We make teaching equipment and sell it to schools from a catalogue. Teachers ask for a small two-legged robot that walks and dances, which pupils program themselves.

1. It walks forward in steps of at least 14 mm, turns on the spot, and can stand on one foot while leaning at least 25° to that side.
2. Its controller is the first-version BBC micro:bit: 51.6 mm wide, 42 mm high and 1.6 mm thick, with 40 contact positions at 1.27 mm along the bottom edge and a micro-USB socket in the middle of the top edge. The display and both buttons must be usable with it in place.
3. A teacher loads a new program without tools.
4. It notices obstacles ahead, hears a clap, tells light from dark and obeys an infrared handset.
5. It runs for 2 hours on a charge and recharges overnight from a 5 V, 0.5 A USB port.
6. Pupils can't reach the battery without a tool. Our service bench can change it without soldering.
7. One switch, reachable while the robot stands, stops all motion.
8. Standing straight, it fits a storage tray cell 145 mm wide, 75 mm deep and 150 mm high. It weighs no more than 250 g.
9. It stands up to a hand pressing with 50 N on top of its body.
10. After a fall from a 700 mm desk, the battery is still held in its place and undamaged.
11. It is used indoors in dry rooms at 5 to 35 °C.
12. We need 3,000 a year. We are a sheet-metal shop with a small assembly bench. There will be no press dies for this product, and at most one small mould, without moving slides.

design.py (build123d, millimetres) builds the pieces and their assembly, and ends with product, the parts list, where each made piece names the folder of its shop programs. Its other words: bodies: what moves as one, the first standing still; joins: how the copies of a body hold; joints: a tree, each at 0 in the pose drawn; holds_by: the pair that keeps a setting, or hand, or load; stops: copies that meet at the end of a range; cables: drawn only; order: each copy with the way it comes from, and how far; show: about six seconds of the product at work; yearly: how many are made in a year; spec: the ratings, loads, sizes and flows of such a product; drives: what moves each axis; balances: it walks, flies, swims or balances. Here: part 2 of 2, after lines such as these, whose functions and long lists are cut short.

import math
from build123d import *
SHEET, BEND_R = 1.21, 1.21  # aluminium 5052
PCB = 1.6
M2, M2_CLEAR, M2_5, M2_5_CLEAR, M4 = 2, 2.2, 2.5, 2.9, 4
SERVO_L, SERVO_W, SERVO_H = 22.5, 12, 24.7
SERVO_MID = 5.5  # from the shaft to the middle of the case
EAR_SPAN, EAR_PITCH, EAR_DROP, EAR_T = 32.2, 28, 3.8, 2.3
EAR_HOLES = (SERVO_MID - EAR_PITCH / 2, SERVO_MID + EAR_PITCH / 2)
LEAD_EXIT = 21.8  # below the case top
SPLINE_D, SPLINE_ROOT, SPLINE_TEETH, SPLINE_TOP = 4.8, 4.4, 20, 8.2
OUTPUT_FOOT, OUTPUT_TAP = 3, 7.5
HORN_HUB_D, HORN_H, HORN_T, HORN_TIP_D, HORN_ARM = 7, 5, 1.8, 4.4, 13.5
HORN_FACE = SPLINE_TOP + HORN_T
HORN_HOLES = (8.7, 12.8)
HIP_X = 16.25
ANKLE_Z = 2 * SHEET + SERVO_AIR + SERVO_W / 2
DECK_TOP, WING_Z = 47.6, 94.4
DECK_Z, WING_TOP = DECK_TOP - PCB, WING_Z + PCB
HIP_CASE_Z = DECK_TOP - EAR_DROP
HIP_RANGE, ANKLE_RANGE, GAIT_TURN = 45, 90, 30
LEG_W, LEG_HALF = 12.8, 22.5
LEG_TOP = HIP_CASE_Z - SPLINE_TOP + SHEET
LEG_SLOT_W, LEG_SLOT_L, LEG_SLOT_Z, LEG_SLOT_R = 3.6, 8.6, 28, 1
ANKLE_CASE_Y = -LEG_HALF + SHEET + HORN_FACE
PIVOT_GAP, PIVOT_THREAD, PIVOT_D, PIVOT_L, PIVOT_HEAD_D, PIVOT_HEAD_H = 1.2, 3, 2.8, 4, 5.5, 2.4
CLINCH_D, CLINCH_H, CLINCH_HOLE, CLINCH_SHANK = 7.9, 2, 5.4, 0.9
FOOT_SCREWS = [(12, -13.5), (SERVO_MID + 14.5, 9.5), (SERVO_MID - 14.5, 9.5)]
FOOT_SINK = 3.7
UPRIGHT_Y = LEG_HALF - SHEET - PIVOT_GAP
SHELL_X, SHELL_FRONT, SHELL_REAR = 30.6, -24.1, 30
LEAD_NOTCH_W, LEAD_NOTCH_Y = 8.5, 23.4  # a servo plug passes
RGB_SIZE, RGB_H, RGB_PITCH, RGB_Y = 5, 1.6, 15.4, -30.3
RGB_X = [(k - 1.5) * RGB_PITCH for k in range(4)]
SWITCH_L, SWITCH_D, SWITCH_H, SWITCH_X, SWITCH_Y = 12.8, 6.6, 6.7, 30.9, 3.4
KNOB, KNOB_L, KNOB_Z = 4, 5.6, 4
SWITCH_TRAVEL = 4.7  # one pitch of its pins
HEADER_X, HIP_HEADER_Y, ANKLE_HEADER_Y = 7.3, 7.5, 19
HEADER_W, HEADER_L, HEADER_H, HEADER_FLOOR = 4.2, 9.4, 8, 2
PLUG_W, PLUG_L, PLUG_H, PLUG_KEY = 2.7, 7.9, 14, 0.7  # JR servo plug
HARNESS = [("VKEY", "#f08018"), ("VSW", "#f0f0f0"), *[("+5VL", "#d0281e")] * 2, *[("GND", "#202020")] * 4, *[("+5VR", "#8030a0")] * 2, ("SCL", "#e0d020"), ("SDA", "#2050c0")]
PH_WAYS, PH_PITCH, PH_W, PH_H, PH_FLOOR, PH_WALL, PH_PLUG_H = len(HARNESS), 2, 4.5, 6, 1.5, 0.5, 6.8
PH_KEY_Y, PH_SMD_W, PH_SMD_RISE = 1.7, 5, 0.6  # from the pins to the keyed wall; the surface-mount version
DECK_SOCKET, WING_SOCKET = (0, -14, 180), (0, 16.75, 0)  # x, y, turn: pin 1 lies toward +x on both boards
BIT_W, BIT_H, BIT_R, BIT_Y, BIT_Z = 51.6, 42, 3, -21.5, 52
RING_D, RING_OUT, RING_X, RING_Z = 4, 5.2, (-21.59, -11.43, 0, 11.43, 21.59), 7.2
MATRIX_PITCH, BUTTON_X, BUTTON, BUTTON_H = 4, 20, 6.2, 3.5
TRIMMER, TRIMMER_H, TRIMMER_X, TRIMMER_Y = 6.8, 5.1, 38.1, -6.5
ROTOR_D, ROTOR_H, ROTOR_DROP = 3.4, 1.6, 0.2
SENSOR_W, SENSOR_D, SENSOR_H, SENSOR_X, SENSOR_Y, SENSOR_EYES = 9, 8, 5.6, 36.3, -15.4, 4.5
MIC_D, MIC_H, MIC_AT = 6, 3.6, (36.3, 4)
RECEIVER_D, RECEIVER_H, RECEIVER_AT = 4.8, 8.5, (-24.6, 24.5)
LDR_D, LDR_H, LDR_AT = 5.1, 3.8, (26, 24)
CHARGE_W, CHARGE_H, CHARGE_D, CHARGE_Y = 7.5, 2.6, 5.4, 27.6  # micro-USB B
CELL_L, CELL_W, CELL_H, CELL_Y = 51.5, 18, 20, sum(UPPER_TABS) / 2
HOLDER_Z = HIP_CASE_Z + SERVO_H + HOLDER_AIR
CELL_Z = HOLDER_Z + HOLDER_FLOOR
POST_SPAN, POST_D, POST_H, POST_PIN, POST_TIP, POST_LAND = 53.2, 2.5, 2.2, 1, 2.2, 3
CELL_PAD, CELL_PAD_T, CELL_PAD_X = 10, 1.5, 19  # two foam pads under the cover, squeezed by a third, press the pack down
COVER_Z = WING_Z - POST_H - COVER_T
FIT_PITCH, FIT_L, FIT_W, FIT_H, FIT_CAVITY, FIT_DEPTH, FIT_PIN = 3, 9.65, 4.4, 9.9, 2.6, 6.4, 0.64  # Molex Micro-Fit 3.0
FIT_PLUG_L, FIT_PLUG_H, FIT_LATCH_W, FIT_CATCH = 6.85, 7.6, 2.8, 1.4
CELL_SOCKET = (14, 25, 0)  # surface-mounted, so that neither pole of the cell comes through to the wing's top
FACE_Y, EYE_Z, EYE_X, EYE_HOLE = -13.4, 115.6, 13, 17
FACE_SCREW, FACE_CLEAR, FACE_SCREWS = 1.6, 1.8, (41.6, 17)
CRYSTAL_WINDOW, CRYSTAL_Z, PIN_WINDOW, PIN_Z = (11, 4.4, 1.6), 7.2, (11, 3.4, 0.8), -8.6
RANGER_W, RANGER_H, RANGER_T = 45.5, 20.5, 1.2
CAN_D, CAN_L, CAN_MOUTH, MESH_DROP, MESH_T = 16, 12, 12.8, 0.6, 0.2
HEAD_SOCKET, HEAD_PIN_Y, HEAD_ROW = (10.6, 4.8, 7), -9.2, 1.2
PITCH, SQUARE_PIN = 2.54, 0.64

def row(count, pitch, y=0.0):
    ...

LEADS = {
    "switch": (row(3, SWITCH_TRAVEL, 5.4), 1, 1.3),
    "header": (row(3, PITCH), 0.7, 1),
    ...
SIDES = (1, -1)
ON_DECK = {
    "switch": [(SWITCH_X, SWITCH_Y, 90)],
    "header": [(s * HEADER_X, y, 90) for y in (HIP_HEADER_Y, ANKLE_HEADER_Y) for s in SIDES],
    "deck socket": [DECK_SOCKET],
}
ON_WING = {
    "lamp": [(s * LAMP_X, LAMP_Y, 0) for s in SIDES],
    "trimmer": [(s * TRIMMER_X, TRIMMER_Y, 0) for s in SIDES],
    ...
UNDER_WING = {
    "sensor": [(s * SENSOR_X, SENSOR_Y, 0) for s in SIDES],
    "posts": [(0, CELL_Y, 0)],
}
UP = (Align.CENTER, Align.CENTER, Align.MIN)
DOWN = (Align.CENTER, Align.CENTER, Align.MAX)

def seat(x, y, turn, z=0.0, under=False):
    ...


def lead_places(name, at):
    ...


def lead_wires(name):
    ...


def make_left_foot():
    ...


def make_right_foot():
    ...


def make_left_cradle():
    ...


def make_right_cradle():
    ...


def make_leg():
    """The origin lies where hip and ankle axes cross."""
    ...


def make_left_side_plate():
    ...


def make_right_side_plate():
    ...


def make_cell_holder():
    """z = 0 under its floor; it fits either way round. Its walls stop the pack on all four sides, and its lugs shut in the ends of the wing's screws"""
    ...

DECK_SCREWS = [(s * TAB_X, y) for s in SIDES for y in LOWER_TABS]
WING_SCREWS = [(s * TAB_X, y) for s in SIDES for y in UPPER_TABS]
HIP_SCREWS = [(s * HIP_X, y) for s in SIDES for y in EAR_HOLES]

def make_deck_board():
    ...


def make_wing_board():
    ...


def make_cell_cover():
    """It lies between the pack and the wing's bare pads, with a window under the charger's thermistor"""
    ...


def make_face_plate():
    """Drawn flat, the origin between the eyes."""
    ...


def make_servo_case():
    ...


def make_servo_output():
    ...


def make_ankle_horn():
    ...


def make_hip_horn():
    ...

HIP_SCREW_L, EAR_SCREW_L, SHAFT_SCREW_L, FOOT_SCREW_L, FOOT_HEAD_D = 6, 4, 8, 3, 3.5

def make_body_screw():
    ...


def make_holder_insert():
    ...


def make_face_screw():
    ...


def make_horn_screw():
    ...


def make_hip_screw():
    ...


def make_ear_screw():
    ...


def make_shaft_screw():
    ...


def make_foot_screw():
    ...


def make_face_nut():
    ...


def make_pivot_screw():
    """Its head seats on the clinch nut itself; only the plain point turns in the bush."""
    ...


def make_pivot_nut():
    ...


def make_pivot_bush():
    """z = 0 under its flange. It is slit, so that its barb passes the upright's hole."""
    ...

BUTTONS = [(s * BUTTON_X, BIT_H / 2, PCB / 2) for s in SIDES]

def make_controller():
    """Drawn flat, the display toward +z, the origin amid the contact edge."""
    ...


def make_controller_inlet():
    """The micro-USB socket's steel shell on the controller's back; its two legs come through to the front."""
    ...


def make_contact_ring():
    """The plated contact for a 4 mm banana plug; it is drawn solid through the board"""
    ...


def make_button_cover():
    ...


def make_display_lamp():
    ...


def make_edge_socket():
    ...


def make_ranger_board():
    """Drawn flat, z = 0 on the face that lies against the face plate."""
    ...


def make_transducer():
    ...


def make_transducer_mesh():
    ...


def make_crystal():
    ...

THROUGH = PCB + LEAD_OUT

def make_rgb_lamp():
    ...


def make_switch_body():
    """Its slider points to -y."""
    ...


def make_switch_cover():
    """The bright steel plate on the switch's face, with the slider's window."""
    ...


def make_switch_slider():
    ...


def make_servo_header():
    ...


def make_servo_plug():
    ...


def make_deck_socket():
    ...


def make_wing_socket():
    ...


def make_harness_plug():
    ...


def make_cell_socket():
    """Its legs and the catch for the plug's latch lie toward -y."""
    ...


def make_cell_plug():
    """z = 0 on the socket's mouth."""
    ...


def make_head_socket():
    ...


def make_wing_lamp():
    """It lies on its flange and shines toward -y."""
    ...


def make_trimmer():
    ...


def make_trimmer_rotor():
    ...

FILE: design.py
def make_obstacle_sensor():
    """Emitter and phototransistor look toward -y."""
    places, wire, _ = LEADS["sensor"]
    front = Plane.XZ.offset(SENSOR_D / 2)
    with BuildPart() as sensor:
        Box(SENSOR_W, SENSOR_D, SENSOR_H, align=UP)
        with Locations([(x, 0, SENSOR_H) for x, _ in row(2, SENSOR_W - 1)]):
            Box(1, SENSOR_D, 0.4, align=UP)  # a rib along each side
        with Locations([front.location * Pos(x, SENSOR_H / 2) for x, _ in row(2, SENSOR_EYES)]):
            Hole(1.75, 2.5)
            with Locations((0, 0, -2.2)):
                Sphere(1.4)
        extrude(lead_wires("sensor"), THROUGH + SENSOR_H / 2)
        with Locations([(x, y + wire / 2 + 0.05, SENSOR_H / 2) for x, y in places]):
            Box(wire + 0.1, 2, wire, align=(Align.CENTER, Align.MAX, Align.CENTER))
        with Locations([(x, y, -THROUGH) for x, y in places]):
            Cylinder(wire / 2, 0.8, align=DOWN)
    return sensor.part


def make_microphone():
    with BuildPart() as microphone:
        Cylinder(MIC_D / 2, MIC_H, align=UP)
        fillet(microphone.edges().filter_by(GeomType.CIRCLE), 0.4)
        with Locations((0, 0, MIC_H)):
            Hole(MIC_D / 2 - 0.8, 0.15)
        extrude(lead_wires("microphone"), THROUGH)
    return microphone.part


def make_remote_receiver():
    with BuildPart() as receiver:
        Cylinder(RECEIVER_D / 2, RECEIVER_H, align=UP)
        fillet(receiver.edges().group_by(Axis.Z)[-1], RECEIVER_D / 2 - 0.1)
        Cylinder(RECEIVER_D / 2 + 0.4, 1, align=UP)
        extrude(lead_wires("receiver"), THROUGH)
    return receiver.part


def make_light_sensor():
    with BuildPart() as sensor:
        with BuildSketch(Plane.XY.offset(LDR_H)):
            Circle(LDR_D / 2)
            Rectangle(LDR_D, 4.3, mode=Mode.INTERSECT)
        extrude(amount=-1.9)
        extrude(lead_wires("light sensor"), THROUGH + LDR_H - 1)
    return sensor.part


def make_cell():
    """Two pouches side by side, with their protection board under the shrink wrap"""
    with BuildPart() as cell:
        Box(CELL_L, CELL_W, CELL_H, align=UP)
        fillet(cell.edges(), 1.5)
    return cell.part


def make_cover_post():
    """z = 0 on its shoulder, which seats under the wing. Its flat foot is soldered on top of the cover, so that no metal comes through toward the pack."""
    with BuildPart() as post:
        Cylinder(POST_D / 2, POST_H, align=DOWN)
        Cylinder(POST_PIN / 2, PCB + POST_TIP, align=UP)
        chamfer(post.edges().group_by(Axis.Z)[-1], 0.3)
    return post.part


def make_solder_fillet():
    """The cone of solder round a post's pin, on top of the wing."""
    with BuildPart() as cone:
        Cone(POST_LAND / 2 - 0.1, POST_PIN / 2 + 0.1, POST_TIP - 0.6, align=UP)
        Hole(POST_PIN / 2)
    return cone.part


def make_cell_pad():
    with BuildPart() as pad:
        Box(CELL_PAD, CELL_PAD, CELL_PAD_T, align=DOWN)
    return pad.part


def make_charging_socket():
    """Its mouth faces +y."""
    with BuildPart() as socket:
        Box(CHARGE_W, CHARGE_D, CHARGE_H, align=UP)
        chamfer(socket.edges().filter_by(Axis.Y).group_by(Axis.Z)[0], 0.6)
        with Locations((0, CHARGE_D / 2, CHARGE_H / 2 + 0.1)):
            Box(6.9, 7, 1.85, mode=Mode.SUBTRACT)
    return socket.part


# ---------------------------------------------------------------- assembly


def facing(origin, way, x_dir=None):
    return Plane(origin, x_dir or ((1, 0, 0) if not way[0] else (0, 1, 0)), way).location


FRONT, REAR, BELOW, ABOVE = (0, -1, 0), (0, 1, 0), (0, 0, -1), (0, 0, 1)
HIPS = [facing((s * HIP_X, 0, HIP_CASE_Z), BELOW, REAR) for s in SIDES]
ANKLES = [facing((s * HIP_X, ANKLE_CASE_Y, ANKLE_Z), FRONT, (s, 0, 0)) for s in SIDES]
ANKLE_SHAFTS = [facing((s * HIP_X, ANKLE_CASE_Y, ANKLE_Z), FRONT, ABOVE) for s in SIDES]
PIVOTS = [facing((s * HIP_X, LEG_HALF, ANKLE_Z), REAR) for s in SIDES]
BUSHES = [facing((s * HIP_X, UPRIGHT_Y - SHEET, ANKLE_Z), REAR, BELOW) for s in SIDES]
BIT = facing((0, BIT_Y, BIT_Z), FRONT)
HEAD = facing((0, FACE_Y + PCB, EYE_Z), FRONT)
HEAD_SCREWS = [HEAD * place for place in GridLocations(*FACE_SCREWS, 2, 2).locations]
SWITCH = seat(*ON_DECK["switch"][0], DECK_TOP)
HEADERS = [seat(*at, DECK_TOP) for at in ON_DECK["header"]]
HARNESS_ENDS = [seat(*DECK_SOCKET, DECK_TOP), seat(*WING_SOCKET, WING_Z, under=True)]
CELL_INLET = seat(*CELL_SOCKET, WING_Z, under=True)
POSTS = lead_places("posts", UNDER_WING["posts"][0])

if __name__ == "__main__":
    leg, case, output = make_leg(), make_servo_case(), make_servo_output()
    hip_horn, ankle_horn, horn_screw, shaft_screw = make_hip_horn(), make_ankle_horn(), make_horn_screw(), make_shaft_screw()
    ear_screw, foot_screw, body_screw = make_ear_screw(), make_foot_screw(), make_body_screw()
    pivot_screw, pivot_nut, pivot_bush = make_pivot_screw(), make_pivot_nut(), make_pivot_bush()
    face_screw, face_nut, transducer, mesh = make_face_screw(), make_face_nut(), make_transducer(), make_transducer_mesh()
    display_lamp, rgb_lamp, wing_lamp = make_display_lamp(), make_rgb_lamp(), make_wing_lamp()
    header, servo_plug, harness_plug = make_servo_header(), make_servo_plug(), make_harness_plug()
    trimmer, rotor, sensor, hip_screw = make_trimmer(), make_trimmer_rotor(), make_obstacle_sensor(), make_hip_screw()
    insert, post, solder, cell_pad = make_holder_insert(), make_cover_post(), make_solder_fillet(), make_cell_pad()
    ring, button_cover = make_contact_ring(), make_button_cover()
    assembly = Compound(children=[
        Pos(0, 0, DECK_Z) * make_deck_board(),  # Deck board-1
        Pos(0, 0, DECK_TOP) * make_left_side_plate(),  # Left side plate-1
        Pos(0, 0, DECK_TOP) * make_right_side_plate(),  # Right side plate-1
        Pos(0, 0, WING_Z) * make_wing_board(),  # Wing board-1
        HEAD * make_face_plate(),  # Face plate-1
        *[Pos(s * HIP_X, 0, ANKLE_Z) * leg for s in SIDES],  # Leg
        Pos(HIP_X, 0, SHEET) * make_left_cradle(),  # Left cradle-1
        Pos(-HIP_X, 0, SHEET) * make_right_cradle(),  # Right cradle-1
        Pos(HIP_X, 0, 0) * make_left_foot(),  # Left foot-1
        Pos(-HIP_X, 0, 0) * make_right_foot(),  # Right foot-1
        *[place * case for place in HIPS + ANKLES],  # Servo case
        *[place * output for place in HIPS + ANKLE_SHAFTS],  # Servo output
        *[place * Pos(0, 0, HORN_FACE) * hip_horn for place in HIPS],  # Hip horn
        *[place * Pos(0, 0, HORN_FACE) * ankle_horn for place in ANKLE_SHAFTS],  # Ankle horn
        *[place * Pos(x, 0, HORN_FACE + SHEET) * horn_screw for place in ANKLE_SHAFTS for x in HORN_HOLES],  # Horn screw
        *[place * Pos(0, 0, HORN_FACE) * shaft_screw for place in HIPS],  # Shaft screw
        *[place * Pos(0, 0, HORN_FACE + SHEET) * shaft_screw for place in ANKLE_SHAFTS],  # Shaft screw
        *[Pos(x, y, DECK_TOP + EAR_T) * hip_screw for x, y in HIP_SCREWS],  # Hip screw
        *[place * Pos(x, 0, -EAR_DROP) * ear_screw for place in ANKLES for x in EAR_HOLES],  # Ear screw
        *[Pos(s * HIP_X, way * HORN_HOLES[-1], LEG_TOP) * ear_screw for s in SIDES for way in SIDES],  # Ear screw
        *[facing((s * (HIP_X + x), y, (FOOT_SINK - FOOT_HEAD_D) / 2), BELOW) * foot_screw for s in SIDES for x, y in FOOT_SCREWS],  # Foot screw
        *[place * pivot_nut for place in PIVOTS],  # Pivot nut
        *[place * Pos(0, 0, CLINCH_H) * pivot_screw for place in PIVOTS],  # Pivot screw
        *[place * pivot_bush for place in BUSHES],  # Pivot bush
        *[facing((x, y, DECK_Z), BELOW) * body_screw for x, y in DECK_SCREWS],  # Body screw
        *[Pos(x, y, WING_TOP) * body_screw for x, y in WING_SCREWS],  # Body screw
        Pos(0, BIT_Y, DECK_TOP) * make_edge_socket(),  # Edge socket-1
        BIT * make_controller(),  # Controller-1
        BIT * make_controller_inlet(),  # Controller inlet-1
        *[BIT * Pos(x, RING_Z, 0) * ring for x in RING_X],  # Contact ring
        *[BIT * Pos(x, y, z + BUTTON_H) * button_cover for x, y, z in BUTTONS],  # Button cover
        *[BIT * Pos(0, BIT_H / 2, PCB / 2) * place * display_lamp for place in GridLocations(MATRIX_PITCH, MATRIX_PITCH, 5, 5).locations],  # Display lamp
        *[Pos(x, RGB_Y, DECK_TOP) * rgb_lamp for x in RGB_X],  # RGB lamp
        SWITCH * make_switch_body(),  # Switch body-1
        SWITCH * make_switch_cover(),  # Switch cover-1
        SWITCH * Pos(-SWITCH_TRAVEL / 2, 0, 0) * make_switch_slider(),  # Switch slider-1
        *[place * header for place in HEADERS],  # Servo header
        *[place * Pos(0, 0, HEADER_FLOOR) * servo_plug for place in HEADERS],  # Servo plug
        HARNESS_ENDS[0] * make_deck_socket(),  # Deck socket-1
        HARNESS_ENDS[1] * make_wing_socket(),  # Wing socket-1
        *[place * Pos(0, 0, PH_FLOOR + rise) * harness_plug for place, rise in zip(HARNESS_ENDS, (0, PH_SMD_RISE))],  # Harness plug
        *[seat(*at, WING_TOP) * wing_lamp for at in ON_WING["lamp"]],  # Wing lamp
        *[seat(*at, WING_TOP) * trimmer for at in ON_WING["trimmer"]],  # Trimmer
        *[seat(*at, WING_TOP + TRIMMER_H - ROTOR_DROP) * rotor for at in ON_WING["trimmer"]],  # Trimmer rotor
        *[seat(*at, WING_Z, under=True) * sensor for at in UNDER_WING["sensor"]],  # Obstacle sensor
        Pos(*MIC_AT, WING_TOP) * make_microphone(),  # Microphone-1
        Pos(*RECEIVER_AT, WING_TOP) * make_remote_receiver(),  # Remote receiver-1
        Pos(*LDR_AT, WING_TOP) * make_light_sensor(),  # Light sensor-1
        Pos(0, HEAD_PIN_Y, WING_TOP) * make_head_socket(),  # Head socket-1
        Pos(0, CELL_Y, HOLDER_Z) * make_cell_holder(),  # Cell holder-1
        *[Pos(x, y, WING_Z - SHEET) * insert for x, y in WING_SCREWS],  # Holder insert
        Pos(0, CELL_Y, COVER_Z) * make_cell_cover(),  # Cell cover-1
        *[Pos(x, y, WING_Z) * post for x, y in POSTS],  # Cover post
        *[Pos(x, y, WING_TOP) * solder for x, y in POSTS],  # Solder fillet
        Pos(0, CELL_Y, CELL_Z) * make_cell(),  # Cell-1
        CELL_INLET * make_cell_socket(),  # Cell socket-1
        CELL_INLET * Pos(0, 0, FIT_H) * make_cell_plug(),  # Cell plug-1
        *[Pos(s * CELL_PAD_X, CELL_Y, COVER_Z) * cell_pad for s in SIDES],  # Cell pad
        seat(0, CHARGE_Y, 0, WING_Z, under=True) * make_charging_socket(),  # Charging socket-1
        HEAD * make_ranger_board(),  # Ranger board-1
        *[HEAD * Pos(s * EYE_X, 0, 0) * transducer for s in SIDES],  # Transducer
        *[HEAD * Pos(s * EYE_X, 0, CAN_L - MESH_DROP) * Rot(0, 0, 30) * mesh for s in SIDES],  # Transducer mesh
        HEAD * Pos(0, CRYSTAL_Z, 0) * make_crystal(),  # Ranger crystal-1
        *[place * Pos(0, 0, PCB) * face_screw for place in HEAD_SCREWS],  # Face screw
        *[place * Pos(0, 0, -RANGER_T) * Rot(180, 0, 0) * face_nut for place in HEAD_SCREWS],  # Face nut
    ])


def copies(name, *numbers):
    return [f"{name}-{n}" for n in numbers]


def thread(d, pitch, start, end, male=True, places=(0,)):
    return [{"male": male, "d": d, "pitch": pitch, "from": [x, 0, start], "to": [x, 0, end]} for x in places]


def soldered(board, **parts):
    return [[f"{name.replace('_', ' ')}-{n + 1}", board, "solder"] for name, count in parts.items() for n in range(count)]


WIRE_D, HARNESS_WIRE_D, CELL_WIRE_D = 1.2, 1, 1.8  # AWG 26, 26 and 18
SERVO_WIRES = ("#6b3d2a", "#d0281e", "#f0a018")  # ground, +5 V, pulse
CELL_WIRES = ("#d0281e", "#202020")  # plus, minus
PLUG_TOP = DECK_TOP + HEADER_FLOOR + PLUG_H


def ribbon(d, colours, *stations):
    """Wires side by side; a station is body, place, heading and the step from wire to wire."""
    return [{"d": d, "finish": f"{colour} plastic", "through": [[body, list(Vector(at) + Vector(step) * k), list(way)] for body, at, way, step in stations]}
            for (k, _), colour in zip(row(len(colours), 1), colours)]


def ankle_lead(side, s):
    """It slides in the leg's slot and the deck's notch; its loops are 10 longer than both joints ask at their ends."""
    x, exit_y, rise_y = s * HIP_X, ANKLE_CASE_Y + LEAD_EXIT, LEAD_NOTCH_Y + 2
    return ribbon(
        WIRE_D, SERVO_WIRES,
        (f"{side} foot", (x + s * (SERVO_MID - SERVO_L / 2), exit_y, ANKLE_Z), (-s, -0.2, 0.3), (0, WIRE_D, 0)),
        (f"{side} foot", (x - s * 12, exit_y - 5.5, ANKLE_Z + 7), (0, -0.5, 1), (-s * 0.8, 0.9, 0.3)),
        (f"{side} leg", (x - s * 4.5, 6, LEG_SLOT_Z - 2.5), (s, 0.8, 0.5), (-s * 0.6, 0.1, 1.05)),
        (f"{side} leg", (x, LEG_HALF - 3, LEG_SLOT_Z - 1.5), (0, 1, 0.15), (0, 0, WIRE_D + 0.1)),
        (f"{side} leg", (x - s * 1, LEG_HALF + 3.5, LEG_TOP - 2), (0, 0, 1), (-s * 0.9, -0.9, 0)),
        ("torso", (x, rise_y, DECK_TOP), ABOVE, (-s * WIRE_D, 0, 0)),
        ("torso", (x + s * 6, rise_y, PLUG_TOP - 4), ABOVE, (-s * 0.85, 0.85, 0)),
        ("torso", (x - s * 1, ANKLE_HEADER_Y + 2, PLUG_TOP + 4), (-s, -0.5, 0.1), (-s * 0.5, WIRE_D, 0)),
        ("torso", (s * HEADER_X, ANKLE_HEADER_Y, PLUG_TOP), BELOW, (0, PITCH, 0)))


def hip_lead(s):
    """Only the length in use is drawn; the surplus of all four servos' leads is tied up in the torso"""
    x, front, exit_z, turn = s * HIP_X, SERVO_MID - SERVO_L / 2, HIP_CASE_Z + LEAD_EXIT, 5.2
    return ribbon(
        WIRE_D, SERVO_WIRES,
        ("torso", (x, front, exit_z), FRONT, (s * WIRE_D, 0, 0)),
        ("torso", (x - s * turn, front - turn, exit_z), (-s, 0, 0), (0, -WIRE_D, 0)),
        ("torso", (x - s * 2 * turn, front, exit_z), (0, 1, 0.1), (-s * WIRE_D, 0, 0)),
        ("torso", (s * HEADER_X, HIP_HEADER_Y - 5, PLUG_TOP + 3 * WIRE_D), REAR, (-s * WIRE_D, PITCH, 0)),
        ("torso", (s * HEADER_X, HIP_HEADER_Y, PLUG_TOP), BELOW, (0, PITCH, 0)))


def harness():
    """It passes under the cell's holder; its fold behind the holder lets the wing lift 40 while plugged in."""
    apart, close, turn, fold = (-PH_PITCH, 0, 0), (-HARNESS_WIRE_D - 0.05, 0, 0), 4, 3 * HARNESS_WIRE_D
    deck_y, wing_y, plug_h, under_z = DECK_SOCKET[1], WING_SOCKET[1], PH_FLOOR + PH_PLUG_H, HOLDER_Z - 0.7
    back_y, low_z, high_z = SHELL_REAR - 2, under_z + 8, WING_Z - 9
    return ribbon(
        HARNESS_WIRE_D, [colour for _, colour in HARNESS],
        ("torso", (0, deck_y, DECK_TOP + plug_h), ABOVE, apart),
        ("torso", (0, deck_y, under_z - turn), ABOVE, close),
        ("torso", (0, deck_y + turn, under_z), REAR, close),
        ("torso", (0, back_y - turn, under_z), REAR, close),
        ("torso", (0, back_y, under_z + turn), ABOVE, close),
        ("torso", (0, back_y, high_z), ABOVE, close),
        ("torso", (0, back_y - fold, high_z + fold), FRONT, close),
        ("torso", (0, back_y - 2 * fold, high_z), BELOW, close),
        ("torso", (0, back_y - 2 * fold, low_z), BELOW, close),
        ("torso", (0, back_y - 3 * fold, low_z - fold), FRONT, close),
        ("torso", (0, back_y - 4 * fold, low_z), ABOVE, close),
        ("torso", (0, wing_y, WING_Z - PH_SMD_RISE - plug_h), ABOVE, apart))


def cell_lead():
    """It leaves through the holder's rear scallop; its loop lets the wing lift 30 and tip back while plugged in."""
    (x, y, _), plug_z, turn = CELL_SOCKET, WING_Z - FIT_H - FIT_PLUG_H, 6
    return ribbon(
        CELL_WIRE_D, CELL_WIRES,
        ("torso", (x + 1, CELL_Y + CELL_W / 2, plug_z + turn), REAR, (2, 0, 0)),
        ("torso", (x + turn, y - 5, plug_z + turn), (1, 0.8, -0.1), (1.2, -1.4, 0.8)),
        ("torso", (x + 2 * turn, y - 1, plug_z), (0, 0.15, -1), (2, 0, 0)),
        ("torso", (x + turn, y, plug_z - turn), (-1, 0, 0), (0, 0, -2)),
        ("torso", (x, y, plug_z), ABOVE, (-FIT_PITCH, 0, 0)))


def limb_steps(n, side, s):
    """One leg, n = 1 left or 2 right: it goes onto the hip while it is empty, then takes its foot.
    Each horn goes on while its servo is held at its centre (1.5 ms), on the tooth nearest to straight; the 9 at most that remain are stored as a trim.
    The deck holds the hips, fed by the test jig through the harness; a servo tester holds the ankles."""
    name = side.capitalize()
    return [
        {"group": f"{side} leg", "steps": [
            {"put": [f"Leg-{n}"]},
            {"put": [f"Pivot nut-{n}"], "from": REAR, "travel": 10},
            {"put": [f"Hip horn-{n}"], "from": BELOW, "travel": 40},
            {"put": copies("Ear screw", 2 * n + 3, 2 * n + 4), "from": ABOVE, "travel": 10}]},  # the same M2x4 as in the ears
        {"put": [f"@{side} leg"], "from": BELOW, "travel": 20},  # hip servo centred, web square to the deck's front edge
        {"put": [f"Shaft screw-{n}"], "from": BELOW, "travel": 45},
        {"group": f"{side} foot", "steps": [
            {"put": [f"{name} foot-1"]},
            {"put": [f"{name} cradle-1"], "from": ABOVE, "travel": 20},
            {"put": copies("Foot screw", 3 * n - 2, 3 * n - 1, 3 * n), "from": BELOW, "travel": 10},
            {"put": [f"Pivot bush-{n}"], "from": FRONT, "travel": 10},
            {"put": [f"Servo case-{n + 2}", f"Servo output-{n + 2}"], "from": ABOVE, "travel": 20},
            {"put": copies("Ear screw", 2 * n - 1, 2 * n), "from": FRONT, "travel": 25},
            {"put": [f"Ankle horn-{n}"], "from": FRONT, "travel": 10}]},  # ankle servo centred, arm square to the sole
        {"put": [f"@{side} foot"], "from": BELOW, "travel": 30},
        {"put": [f"Shaft screw-{n + 2}", *copies("Horn screw", 2 * n - 1, 2 * n)], "from": FRONT, "travel": 15},
        {"put": [f"Pivot screw-{n}"], "from": REAR, "travel": 15},
        {"put": [f"Servo plug-{n + 2}"], "from": ABOVE, "travel": 50}]  # off the tester, onto the deck


BLUE, BOARD = "#1238a8 anodised aluminium", "black plastic"
SERVO = "micro servo SG90 class, 4.8 to 6 V, 0.18 N m stall, 300:1 spur gears, potentiometer feedback"
CONTROLLER = "BBC micro:bit v1 controller, 3.3 V"
RANGER = "HC-SR04 ultrasonic ranger, 5 V 15 mA"
SLIDE_SWITCH = "slide switch SS-12D11, 3 A"
POTENTIOMETER = "trimmer potentiometer 3362, 10k"
LIMBS = list(zip((1, 2), ("left", "right"), SIDES))

product = {
    "name": "Four-servo dancing biped robot for the micro:bit",
    "yearly": 3000,
    "pieces": {
        "Deck board": {"folder": "deck_board", "material": "FR4", "finish": BOARD},
        "Wing board": {"folder": "wing_board", "material": "FR4", "finish": BOARD},
        "Face plate": {"folder": "face_plate", "material": "FR4", "finish": BOARD},
        **{name: {"folder": name.lower().replace(" ", "_"), "material": "aluminium 5052-H32", "finish": BLUE}
           for name in ("Left side plate", "Right side plate", "Leg", "Left cradle", "Right cradle", "Left foot", "Right foot")},
        "Cell cover": {"folder": "cell_cover", "material": "FR4", "finish": BOARD},
        "Cell holder": {"folder": "cell_holder", "material": "PC-ABS V0", "finish": "black plastic"},
        "Servo case": {"bought": SERVO, "finish": "black plastic", "material": "ABS", "grams": 8.7},
        # The output's bore is plain as sold; the servo's own screw forms the thread in it
        "Servo output": {"bought": SERVO, "finish": "white plastic", "material": "acetal (POM)", "grams": 0.3, "threads": thread(M2, 0.4, SPLINE_TOP, SPLINE_TOP - OUTPUT_TAP, male=False)},
        "Hip horn": {"bought": "aluminium 6061-T6 servo horn, two arms tapped M2 at 12.8, 20-tooth 4.8 spline", "finish": "aluminium", "material": "aluminium", "grams": 0.9,
                     "threads": thread(M2, 0.4, -HORN_T, 0, male=False, places=[s * HORN_HOLES[-1] for s in SIDES])},
        "Ankle horn": {"bought": "servo horn, one arm, 20-tooth 4.8 spline", "finish": "white plastic", "material": "PA6", "grams": 0.3},
        "Horn screw": {"bought": "TAPPING 1.7x4", "finish": "blackened steel"},
        "Shaft screw": {"bought": "cross washer-head screw M2x8", "finish": "nickel", "material": "steel", "grams": 0.28, "threads": thread(M2, 0.4, 0, -SHAFT_SCREW_L)},
        "Hip screw": {"bought": "TAPPING 2x6", "finish": "blackened steel"},
        "Ear screw": {"bought": "cross pan-head screw JIS B1111 M2x4, nylon locking patch", "finish": "nickel", "material": "steel", "grams": 0.16, "threads": thread(M2, 0.4, 0, -EAR_SCREW_L)},
        "Foot screw": {"bought": "cross countersunk small-head screw M2x3, head 3.5 x 0.75, nylon locking patch", "finish": "nickel", "material": "steel", "grams": 0.12, "threads": thread(M2, 0.4, -(FOOT_HEAD_D - M2) / 2, -FOOT_SCREW_L)},
        "Pivot screw": {"bought": "cross pan-head screw M4x3 with dog point 2.8 x 4, nylon locking patch", "finish": "nickel", "material": "steel", "grams": 0.85, "threads": thread(M4, 0.7, 0, -PIVOT_THREAD)},
        "Pivot nut": {"bought": "CLINCH M4"},
        "Pivot bush": {"bought": "slit nylon snap-in bush, bore 3, hole 4.2, flange 9.5, for 1.2 sheet", "finish": "white plastic", "material": "PA6", "grams": 0.08},
        # Body screws take 0.2 N m, 400 N; the 2.7 turns of a lower tab strip at 1000 N. They and the face screws are bought with a locking patch too
        "Body screw": {"bought": "ISO7045 M2.5x6", "finish": "blackened steel"},
        "Holder insert": {"bought": "INSERT M2.5x4"},  # set flush: it bears on the tab itself, so no plastic is clamped
        "Face screw": {"bought": "ISO7045 M1.6x5", "finish": "nickel"},
        "Face nut": {"bought": "ISO4032 M1.6"},
        "Controller": {"bought": CONTROLLER, "finish": "black plastic", "material": "FR4", "grams": 7.6},
        "Controller inlet": {"bought": CONTROLLER, "finish": "nickel", "material": "stainless steel 304", "grams": 0.15},
        "Contact ring": {"bought": CONTROLLER, "finish": "gold", "material": "copper", "grams": 0.01},
        "Button cover": {"bought": CONTROLLER, "finish": "dark grey steel", "material": "steel", "grams": 0.05},
        "Display lamp": {"bought": CONTROLLER, "finish": "#ff4a30 plastic", "material": "epoxy", "grams": 0.004},
        "Edge socket": {"bought": "micro:bit edge connector, 2 x 40 at 1.27, upright, surface mount", "finish": "#1068c8 plastic", "material": "PBT-GF30", "grams": 3.5},
        "RGB lamp": {"bought": "WS2812B RGB LED 5050, 5 V 50 mA", "finish": "white plastic", "material": "PPA", "grams": 0.1},
        "Switch body": {"bought": SLIDE_SWITCH, "finish": "black plastic", "material": "PA6", "grams": 0.9},
        "Switch cover": {"bought": SLIDE_SWITCH, "finish": "nickel", "material": "steel", "grams": 0.1},
        "Switch slider": {"bought": SLIDE_SWITCH, "finish": "black plastic", "material": "PA6", "grams": 0.2},
        "Servo header": {"bought": "keyed servo header, 3 pins at 2.54, 3 A", "finish": "black plastic", "material": "PBT-GF30", "grams": 0.3},
        "Servo plug": {"bought": "JR servo plug on its lead, 3 ways, 3 A", "finish": "black plastic", "material": "PA6", "grams": 0.3},
        "Deck socket": {"bought": "connector JST B12B-PH-K, 2 A a pin", "finish": "white plastic", "material": "PA6", "grams": 0.6},
        "Wing socket": {"bought": "connector JST B12B-PH-SM4-TB, 2 A a pin", "finish": "white plastic", "material": "PA6", "grams": 0.7},
        "Harness plug": {"bought": "plug JST PHR-12 on the harness, wired pin 1 to pin 1, 2 A a pin", "finish": "white plastic", "material": "PA6", "grams": 0.6},
        "Wing lamp": {"bought": "white LED 10 mm, 3 V 20 mA", "finish": "clear", "material": "epoxy", "grams": 1.1},
        "Trimmer": {"bought": POTENTIOMETER, "finish": "#1070d8 plastic", "material": "PBT-GF30", "grams": 0.38},
        "Trimmer rotor": {"bought": POTENTIOMETER, "finish": "white plastic", "material": "PA6", "grams": 0.02},
        "Obstacle sensor": {"bought": "reflective infrared sensor, emitter and phototransistor in a 9 x 8 housing, 20 mA", "finish": "black plastic", "material": "PC", "grams": 0.5},
        "Microphone": {"bought": "electret microphone 6 mm", "finish": "aluminium", "material": "aluminium", "grams": 0.2},
        "Remote receiver": {"bought": "infrared receiver 38 kHz, 5 mm dome, 3.3 V", "finish": "black plastic", "material": "epoxy", "grams": 0.3},
        "Light sensor": {"bought": "photoresistor GL5528", "finish": "#c8a088 plastic", "material": "ceramic", "grams": 0.2},
        # A two-row housing with contacts in its front row only; the empty row's holes aren't drawn
        "Head socket": {"bought": "socket connector, 4 ways at 2.54", "finish": "black plastic", "material": "PBT-GF30", "grams": 0.4},
        "Cell": {"bought": "lithium-polymer battery pack 2P 902050, 3.7 V 1.8 Ah, 9 A lasting, with protection circuit and AWG 18 lead", "finish": "#2a62c0 plastic", "material": "aluminium", "grams": 35},
        "Cell plug": {"bought": "plug Molex Micro-Fit 43645-0200 on the cell's lead, 8.5 A", "finish": "black plastic", "material": "PA6", "grams": 0.5},
        "Cell socket": {"bought": "connector Molex Micro-Fit 43650-0224, 8.5 A", "finish": "black plastic", "material": "PBT-GF30", "grams": 0.6},
        "Cell pad": {"bought": "self-adhesive foam pad 10 x 10 x 1.5", "finish": "black rubber", "material": "foam", "grams": 0.02},
        "Cover post": {"bought": "surface-mount spacer pin, tinned, body 2.5 x 2.2, pin 1 x 3.8", "finish": "tin", "material": "brass", "grams": 0.12},
        "Solder fillet": {"bought": "lead-free solder SAC305", "finish": "tin", "material": "tin", "grams": 0.03},
        "Charging socket": {"bought": "micro-USB B socket, 5 V 1.8 A", "finish": "nickel", "material": "stainless steel 304", "grams": 0.2},
        "Ranger board": {"bought": RANGER, "finish": "#14307a plastic", "material": "FR4", "grams": 3.4},
        "Transducer": {"bought": RANGER, "finish": "aluminium", "material": "aluminium", "grams": 2.2},
        "Transducer mesh": {"bought": RANGER, "finish": "blackened steel", "material": "steel", "grams": 0.1},
        "Ranger crystal": {"bought": RANGER, "finish": "nickel", "material": "steel", "grams": 0.5},
    },
    "bodies": {
        "torso": ["Deck board-1"],
        **{f"{side} leg": [f"Leg-{n}", f"Hip horn-{n}", f"Ankle horn-{n}", f"Pivot nut-{n}", f"Pivot screw-{n}", *copies("Servo output", n, n + 2), *copies("Shaft screw", n, n + 2),
                           *copies("Horn screw", 2 * n - 1, 2 * n), *copies("Ear screw", 2 * n + 3, 2 * n + 4)] for n, side, s in LIMBS},
        **{f"{side} foot": [f"{side.capitalize()} foot-1", f"{side.capitalize()} cradle-1", f"Servo case-{n + 2}", f"Pivot bush-{n}",
                            *copies("Ear screw", 2 * n - 1, 2 * n), *copies("Foot screw", 3 * n - 2, 3 * n - 1, 3 * n)] for n, side, s in LIMBS},
        "slider": ["Switch slider-1"],
    },
    "joins": [
        *soldered("Deck board-1", Edge_socket=1, RGB_lamp=4, Switch_body=1, Servo_header=4, Deck_socket=1),
        *soldered("Wing board-1", Wing_lamp=2, Trimmer=2, Obstacle_sensor=2, Microphone=1, Remote_receiver=1, Light_sensor=1, Head_socket=1, Cover_post=6, Solder_fillet=6, Cell_socket=1, Wing_socket=1, Charging_socket=1),
        *soldered("Cell cover-1", Cover_post=6),
        *[[f"Servo plug-{n}", f"Servo header-{n}", "press"] for n in (1, 2, 3, 4)],
        ["Harness plug-1", "Deck socket-1", "press"],
        ["Harness plug-2", "Wing socket-1", "press"],
        ["Controller-1", "Edge socket-1", "press"],
        ["Ranger board-1", "Head socket-1", "press"],
        ["Cell plug-1", "Cell socket-1", "snap"],  # with the wing off, a thumb frees its latch, and two fingers lift the pack out of its holder
        *[[insert, "Cell holder-1", "press"] for insert in copies("Holder insert", 1, 2, 3, 4)],  # pressed in hot
        *[[f"Pivot nut-{n}", f"Leg-{n}", "press"] for n, side, s in LIMBS],  # its knurl drives the sheet into the undercut of its shank; neither is drawn
        *[[f"Pivot bush-{n}", f"{side.capitalize()} cradle-1", "snap"] for n, side, s in LIMBS],
        *[[f"Cell pad-{n}", "Cell cover-1", "glue"] for n in (1, 2)],  # by the pad's own adhesive face
    ],
    "joints": [
        *[{"name": f"{side} hip", "type": "hinge", "on": "torso", "moves": f"{side} leg", "at": [s * HIP_X, 0, HIP_CASE_Z], "axis": ABOVE, "range": [-HIP_RANGE, HIP_RANGE]} for n, side, s in LIMBS],
        *[{"name": f"{side} ankle", "type": "hinge", "on": f"{side} leg", "moves": f"{side} foot", "at": [s * HIP_X, ANKLE_CASE_Y, ANKLE_Z], "axis": REAR, "range": [-ANKLE_RANGE, ANKLE_RANGE]} for n, side, s in LIMBS],
        {"name": "power switch", "type": "slide", "on": "torso", "moves": "slider", "at": [SWITCH_X, SWITCH_Y, DECK_TOP + KNOB_Z], "axis": REAR, "range": [0, SWITCH_TRAVEL], "holds_by": ["Switch slider-1", "Switch body-1"]},
    ],
    "stops": [{"joint": "power switch", "at": end, "between": ["Switch slider-1", "Switch body-1"]} for end in (0, SWITCH_TRAVEL)],
    # Peak is the servo's stall torque; a third of it is taken as what it gives for good
    "drives": [{"joint": f"{side} {joint}", "by": [f"Servo case-{n + k}", f"Servo output-{n + k}"], "rated": 0.06, "peak": 0.18, "speed": 550, "brake": False}
               for joint, k in (("hip", 0), ("ankle", 2)) for n, side, s in LIMBS],
    "balances": True,
    # Rails, with all four servos starting or stalled at 1 A each (0.25 A running):
    #   VBAT 3.7 V, 7.4 A at 3.3 V: the cell (9 A), by its lead and plug (8.5 A) through fuse F1 (8 A) to the wing's two step-up converters; it stays on the wing.
    #   +5VL 5.1 V, 3 A from U7, 2.1 A asked: left hip and ankle, and the deck's 3.3 V regulator. +5VR 5.1 V, 3 A from U8, 2.3 A asked: right hip and ankle, RGB lamps and ranger.
    #   Each takes two harness ways (4 A), their return four (8 A); each converter limits its current and folds back on a short.
    #   VKEY 3.7 V, 0.15 A through the resettable fuse F2 (0.35 A), by the harness to the deck's slide switch, and back as VSW:
    #   the converters' enable, wing lamps, infrared emitters, and the wing's 2.8 V regulator for its processor and sensors.
    #   At OFF the switch's other throw ties VSW to ground through 47 ohms, so that nothing fed back from a running rail holds the enable up; 2k2 on the wing does so with the harness out.
    #   +3.3 V, 0.3 A from the deck's regulator, which takes the higher of +5VL and VSW, so that no stall resets it: controller and pulse driver.
    #   VBUS 5 V, 0.5 A from the micro-USB socket: the wing's charger, which a thermistor over the cell stops under 0 and over 45 C.
    # Servos: driver and potentiometer inside each case; pulses from the deck's PCA9685 on I2C, through headers J3 to J6 and a three-wire lead each.
    # Ranger (head socket), obstacle sensors, microphone, light sensor, receiver, touch pad and lamps: wing processor, I2C in the harness, cut off by two FETs while the wing is off.
    # Buzzer: P0, the only PWM output of the controller in use. RGB lamps: P16. The slide switch cuts the drives and everything but the charger. No brakes, no fan.
    "cables": [
        *[wire for n, side, s in LIMBS for wire in ankle_lead(side, s) + hip_lead(s)],
        *harness(),
        *cell_lead(),
    ],
    "order": [
        {"put": ["Deck board-1"]},
        {"put": ["Edge socket-1", "Deck socket-1", *copies("RGB lamp", 1, 2, 3, 4), *copies("Servo header", 1, 2, 3, 4)], "from": ABOVE, "travel": 15},
        {"put": ["Switch body-1", "Switch cover-1", "Switch slider-1"], "from": ABOVE, "travel": 15},
        *[{"put": [f"Servo case-{n}", f"Servo output-{n}"], "from": ABOVE, "travel": 30} for n in (1, 2)],
        {"put": copies("Hip screw", 1, 2, 3, 4), "from": ABOVE, "travel": 30},
        {"put": ["Controller-1", "Controller inlet-1", *copies("Contact ring", *range(1, 6)), *copies("Button cover", 1, 2), *copies("Display lamp", *range(1, 26))], "from": ABOVE, "travel": 20},
        {"put": ["Harness plug-1", *copies("Servo plug", 1, 2)], "from": ABOVE, "travel": 30},
        {"group": "holder", "steps": [
            {"put": ["Cell holder-1"]},
            {"put": copies("Holder insert", 1, 2, 3, 4), "from": ABOVE, "travel": 10}]},
        {"put": ["@holder"], "from": ABOVE, "travel": 30},  # it lies on the hip servos, and the side plates' tabs place it, until the wing's screws draw it up
        {"put": ["Left side plate-1"], "from": (1, 0, 0), "travel": 25},
        {"put": ["Right side plate-1"], "from": (-1, 0, 0), "travel": 25},
        {"put": copies("Body screw", 1, 2, 3, 4), "from": BELOW, "travel": 15},
        *[step for limb in LIMBS for step in limb_steps(*limb)],
        {"put": ["Cell-1"], "from": ABOVE, "travel": 30},
        {"group": "cover", "steps": [
            {"put": ["Cell cover-1"]},
            {"put": copies("Cover post", *range(1, 7)), "from": ABOVE, "travel": 10}]},
        {"group": "wing", "steps": [
            {"put": ["Wing board-1"]},
            {"put": ["Wing socket-1", "Charging socket-1", "Cell socket-1", *copies("Obstacle sensor", 1, 2)], "from": BELOW, "travel": 15},
            {"put": [*copies("Wing lamp", 1, 2), "Microphone-1", "Remote receiver-1", "Light sensor-1", "Head socket-1"], "from": ABOVE, "travel": 15},
            *[{"put": [f"Trimmer-{n}", f"Trimmer rotor-{n}"], "from": ABOVE, "travel": 15} for n in (1, 2)],
            {"put": ["@cover"], "from": BELOW, "travel": 15},
            {"put": copies("Solder fillet", *range(1, 7)), "from": ABOVE, "travel": 10},
            {"put": copies("Cell pad", 1, 2), "from": BELOW, "travel": 10},
            {"put": ["Harness plug-2", "Cell plug-1"], "from": BELOW, "travel": 25}]},
        {"put": ["@wing"], "from": ABOVE, "travel": 30},
        {"put": copies("Body screw", 5, 6, 7, 8), "from": ABOVE, "travel": 20},
        {"group": "head", "steps": [
            {"put": ["Ranger board-1", "Ranger crystal-1", *copies("Transducer", 1, 2), *copies("Transducer mesh", 1, 2)]},
            {"put": ["Face plate-1"], "from": FRONT, "travel": 15},
            {"put": copies("Face screw", 1, 2, 3, 4), "from": FRONT, "travel": 20},
            {"put": copies("Face nut", 1, 2, 3, 4), "from": REAR, "travel": 10}]},
        {"put": ["@head"], "from": ABOVE, "travel": 15},
    ],
    "show": [
        {"light": True, "seconds": 0.4},
        {"move": {"left ankle": -25, "right ankle": -25}, "seconds": 0.7},
        {"move": {"left hip": GAIT_TURN, "right hip": GAIT_TURN}, "seconds": 0.7},
        {"move": {"left ankle": 25, "right ankle": 25}, "seconds": 0.9},
        {"move": {"left hip": -GAIT_TURN, "right hip": -GAIT_TURN}, "seconds": 0.9},
        {"move": {"left ankle": 0, "right ankle": 0}, "seconds": 0.6},
        {"move": {"left hip": 0, "right hip": 0}, "seconds": 0.6},
        {"move": {"left ankle": -30, "right ankle": 30}, "seconds": 0.6},
        {"move": {"left ankle": 0, "right ankle": 0}, "seconds": 0.6},
        {"move": {"power switch": SWITCH_TRAVEL}, "seconds": 0.3},
    ],
    "spec": {"size": [131, 64, 132], "grams": 220, "volts": 3.7, "watts": 3.3, "run_hours": 2, "use": "toy",
             "loads": [{"on": "Wing board-1", "newtons": 50, "way": BELOW, "at": [0, CELL_Y, WING_TOP]}]},  # a hand pressing on it
}
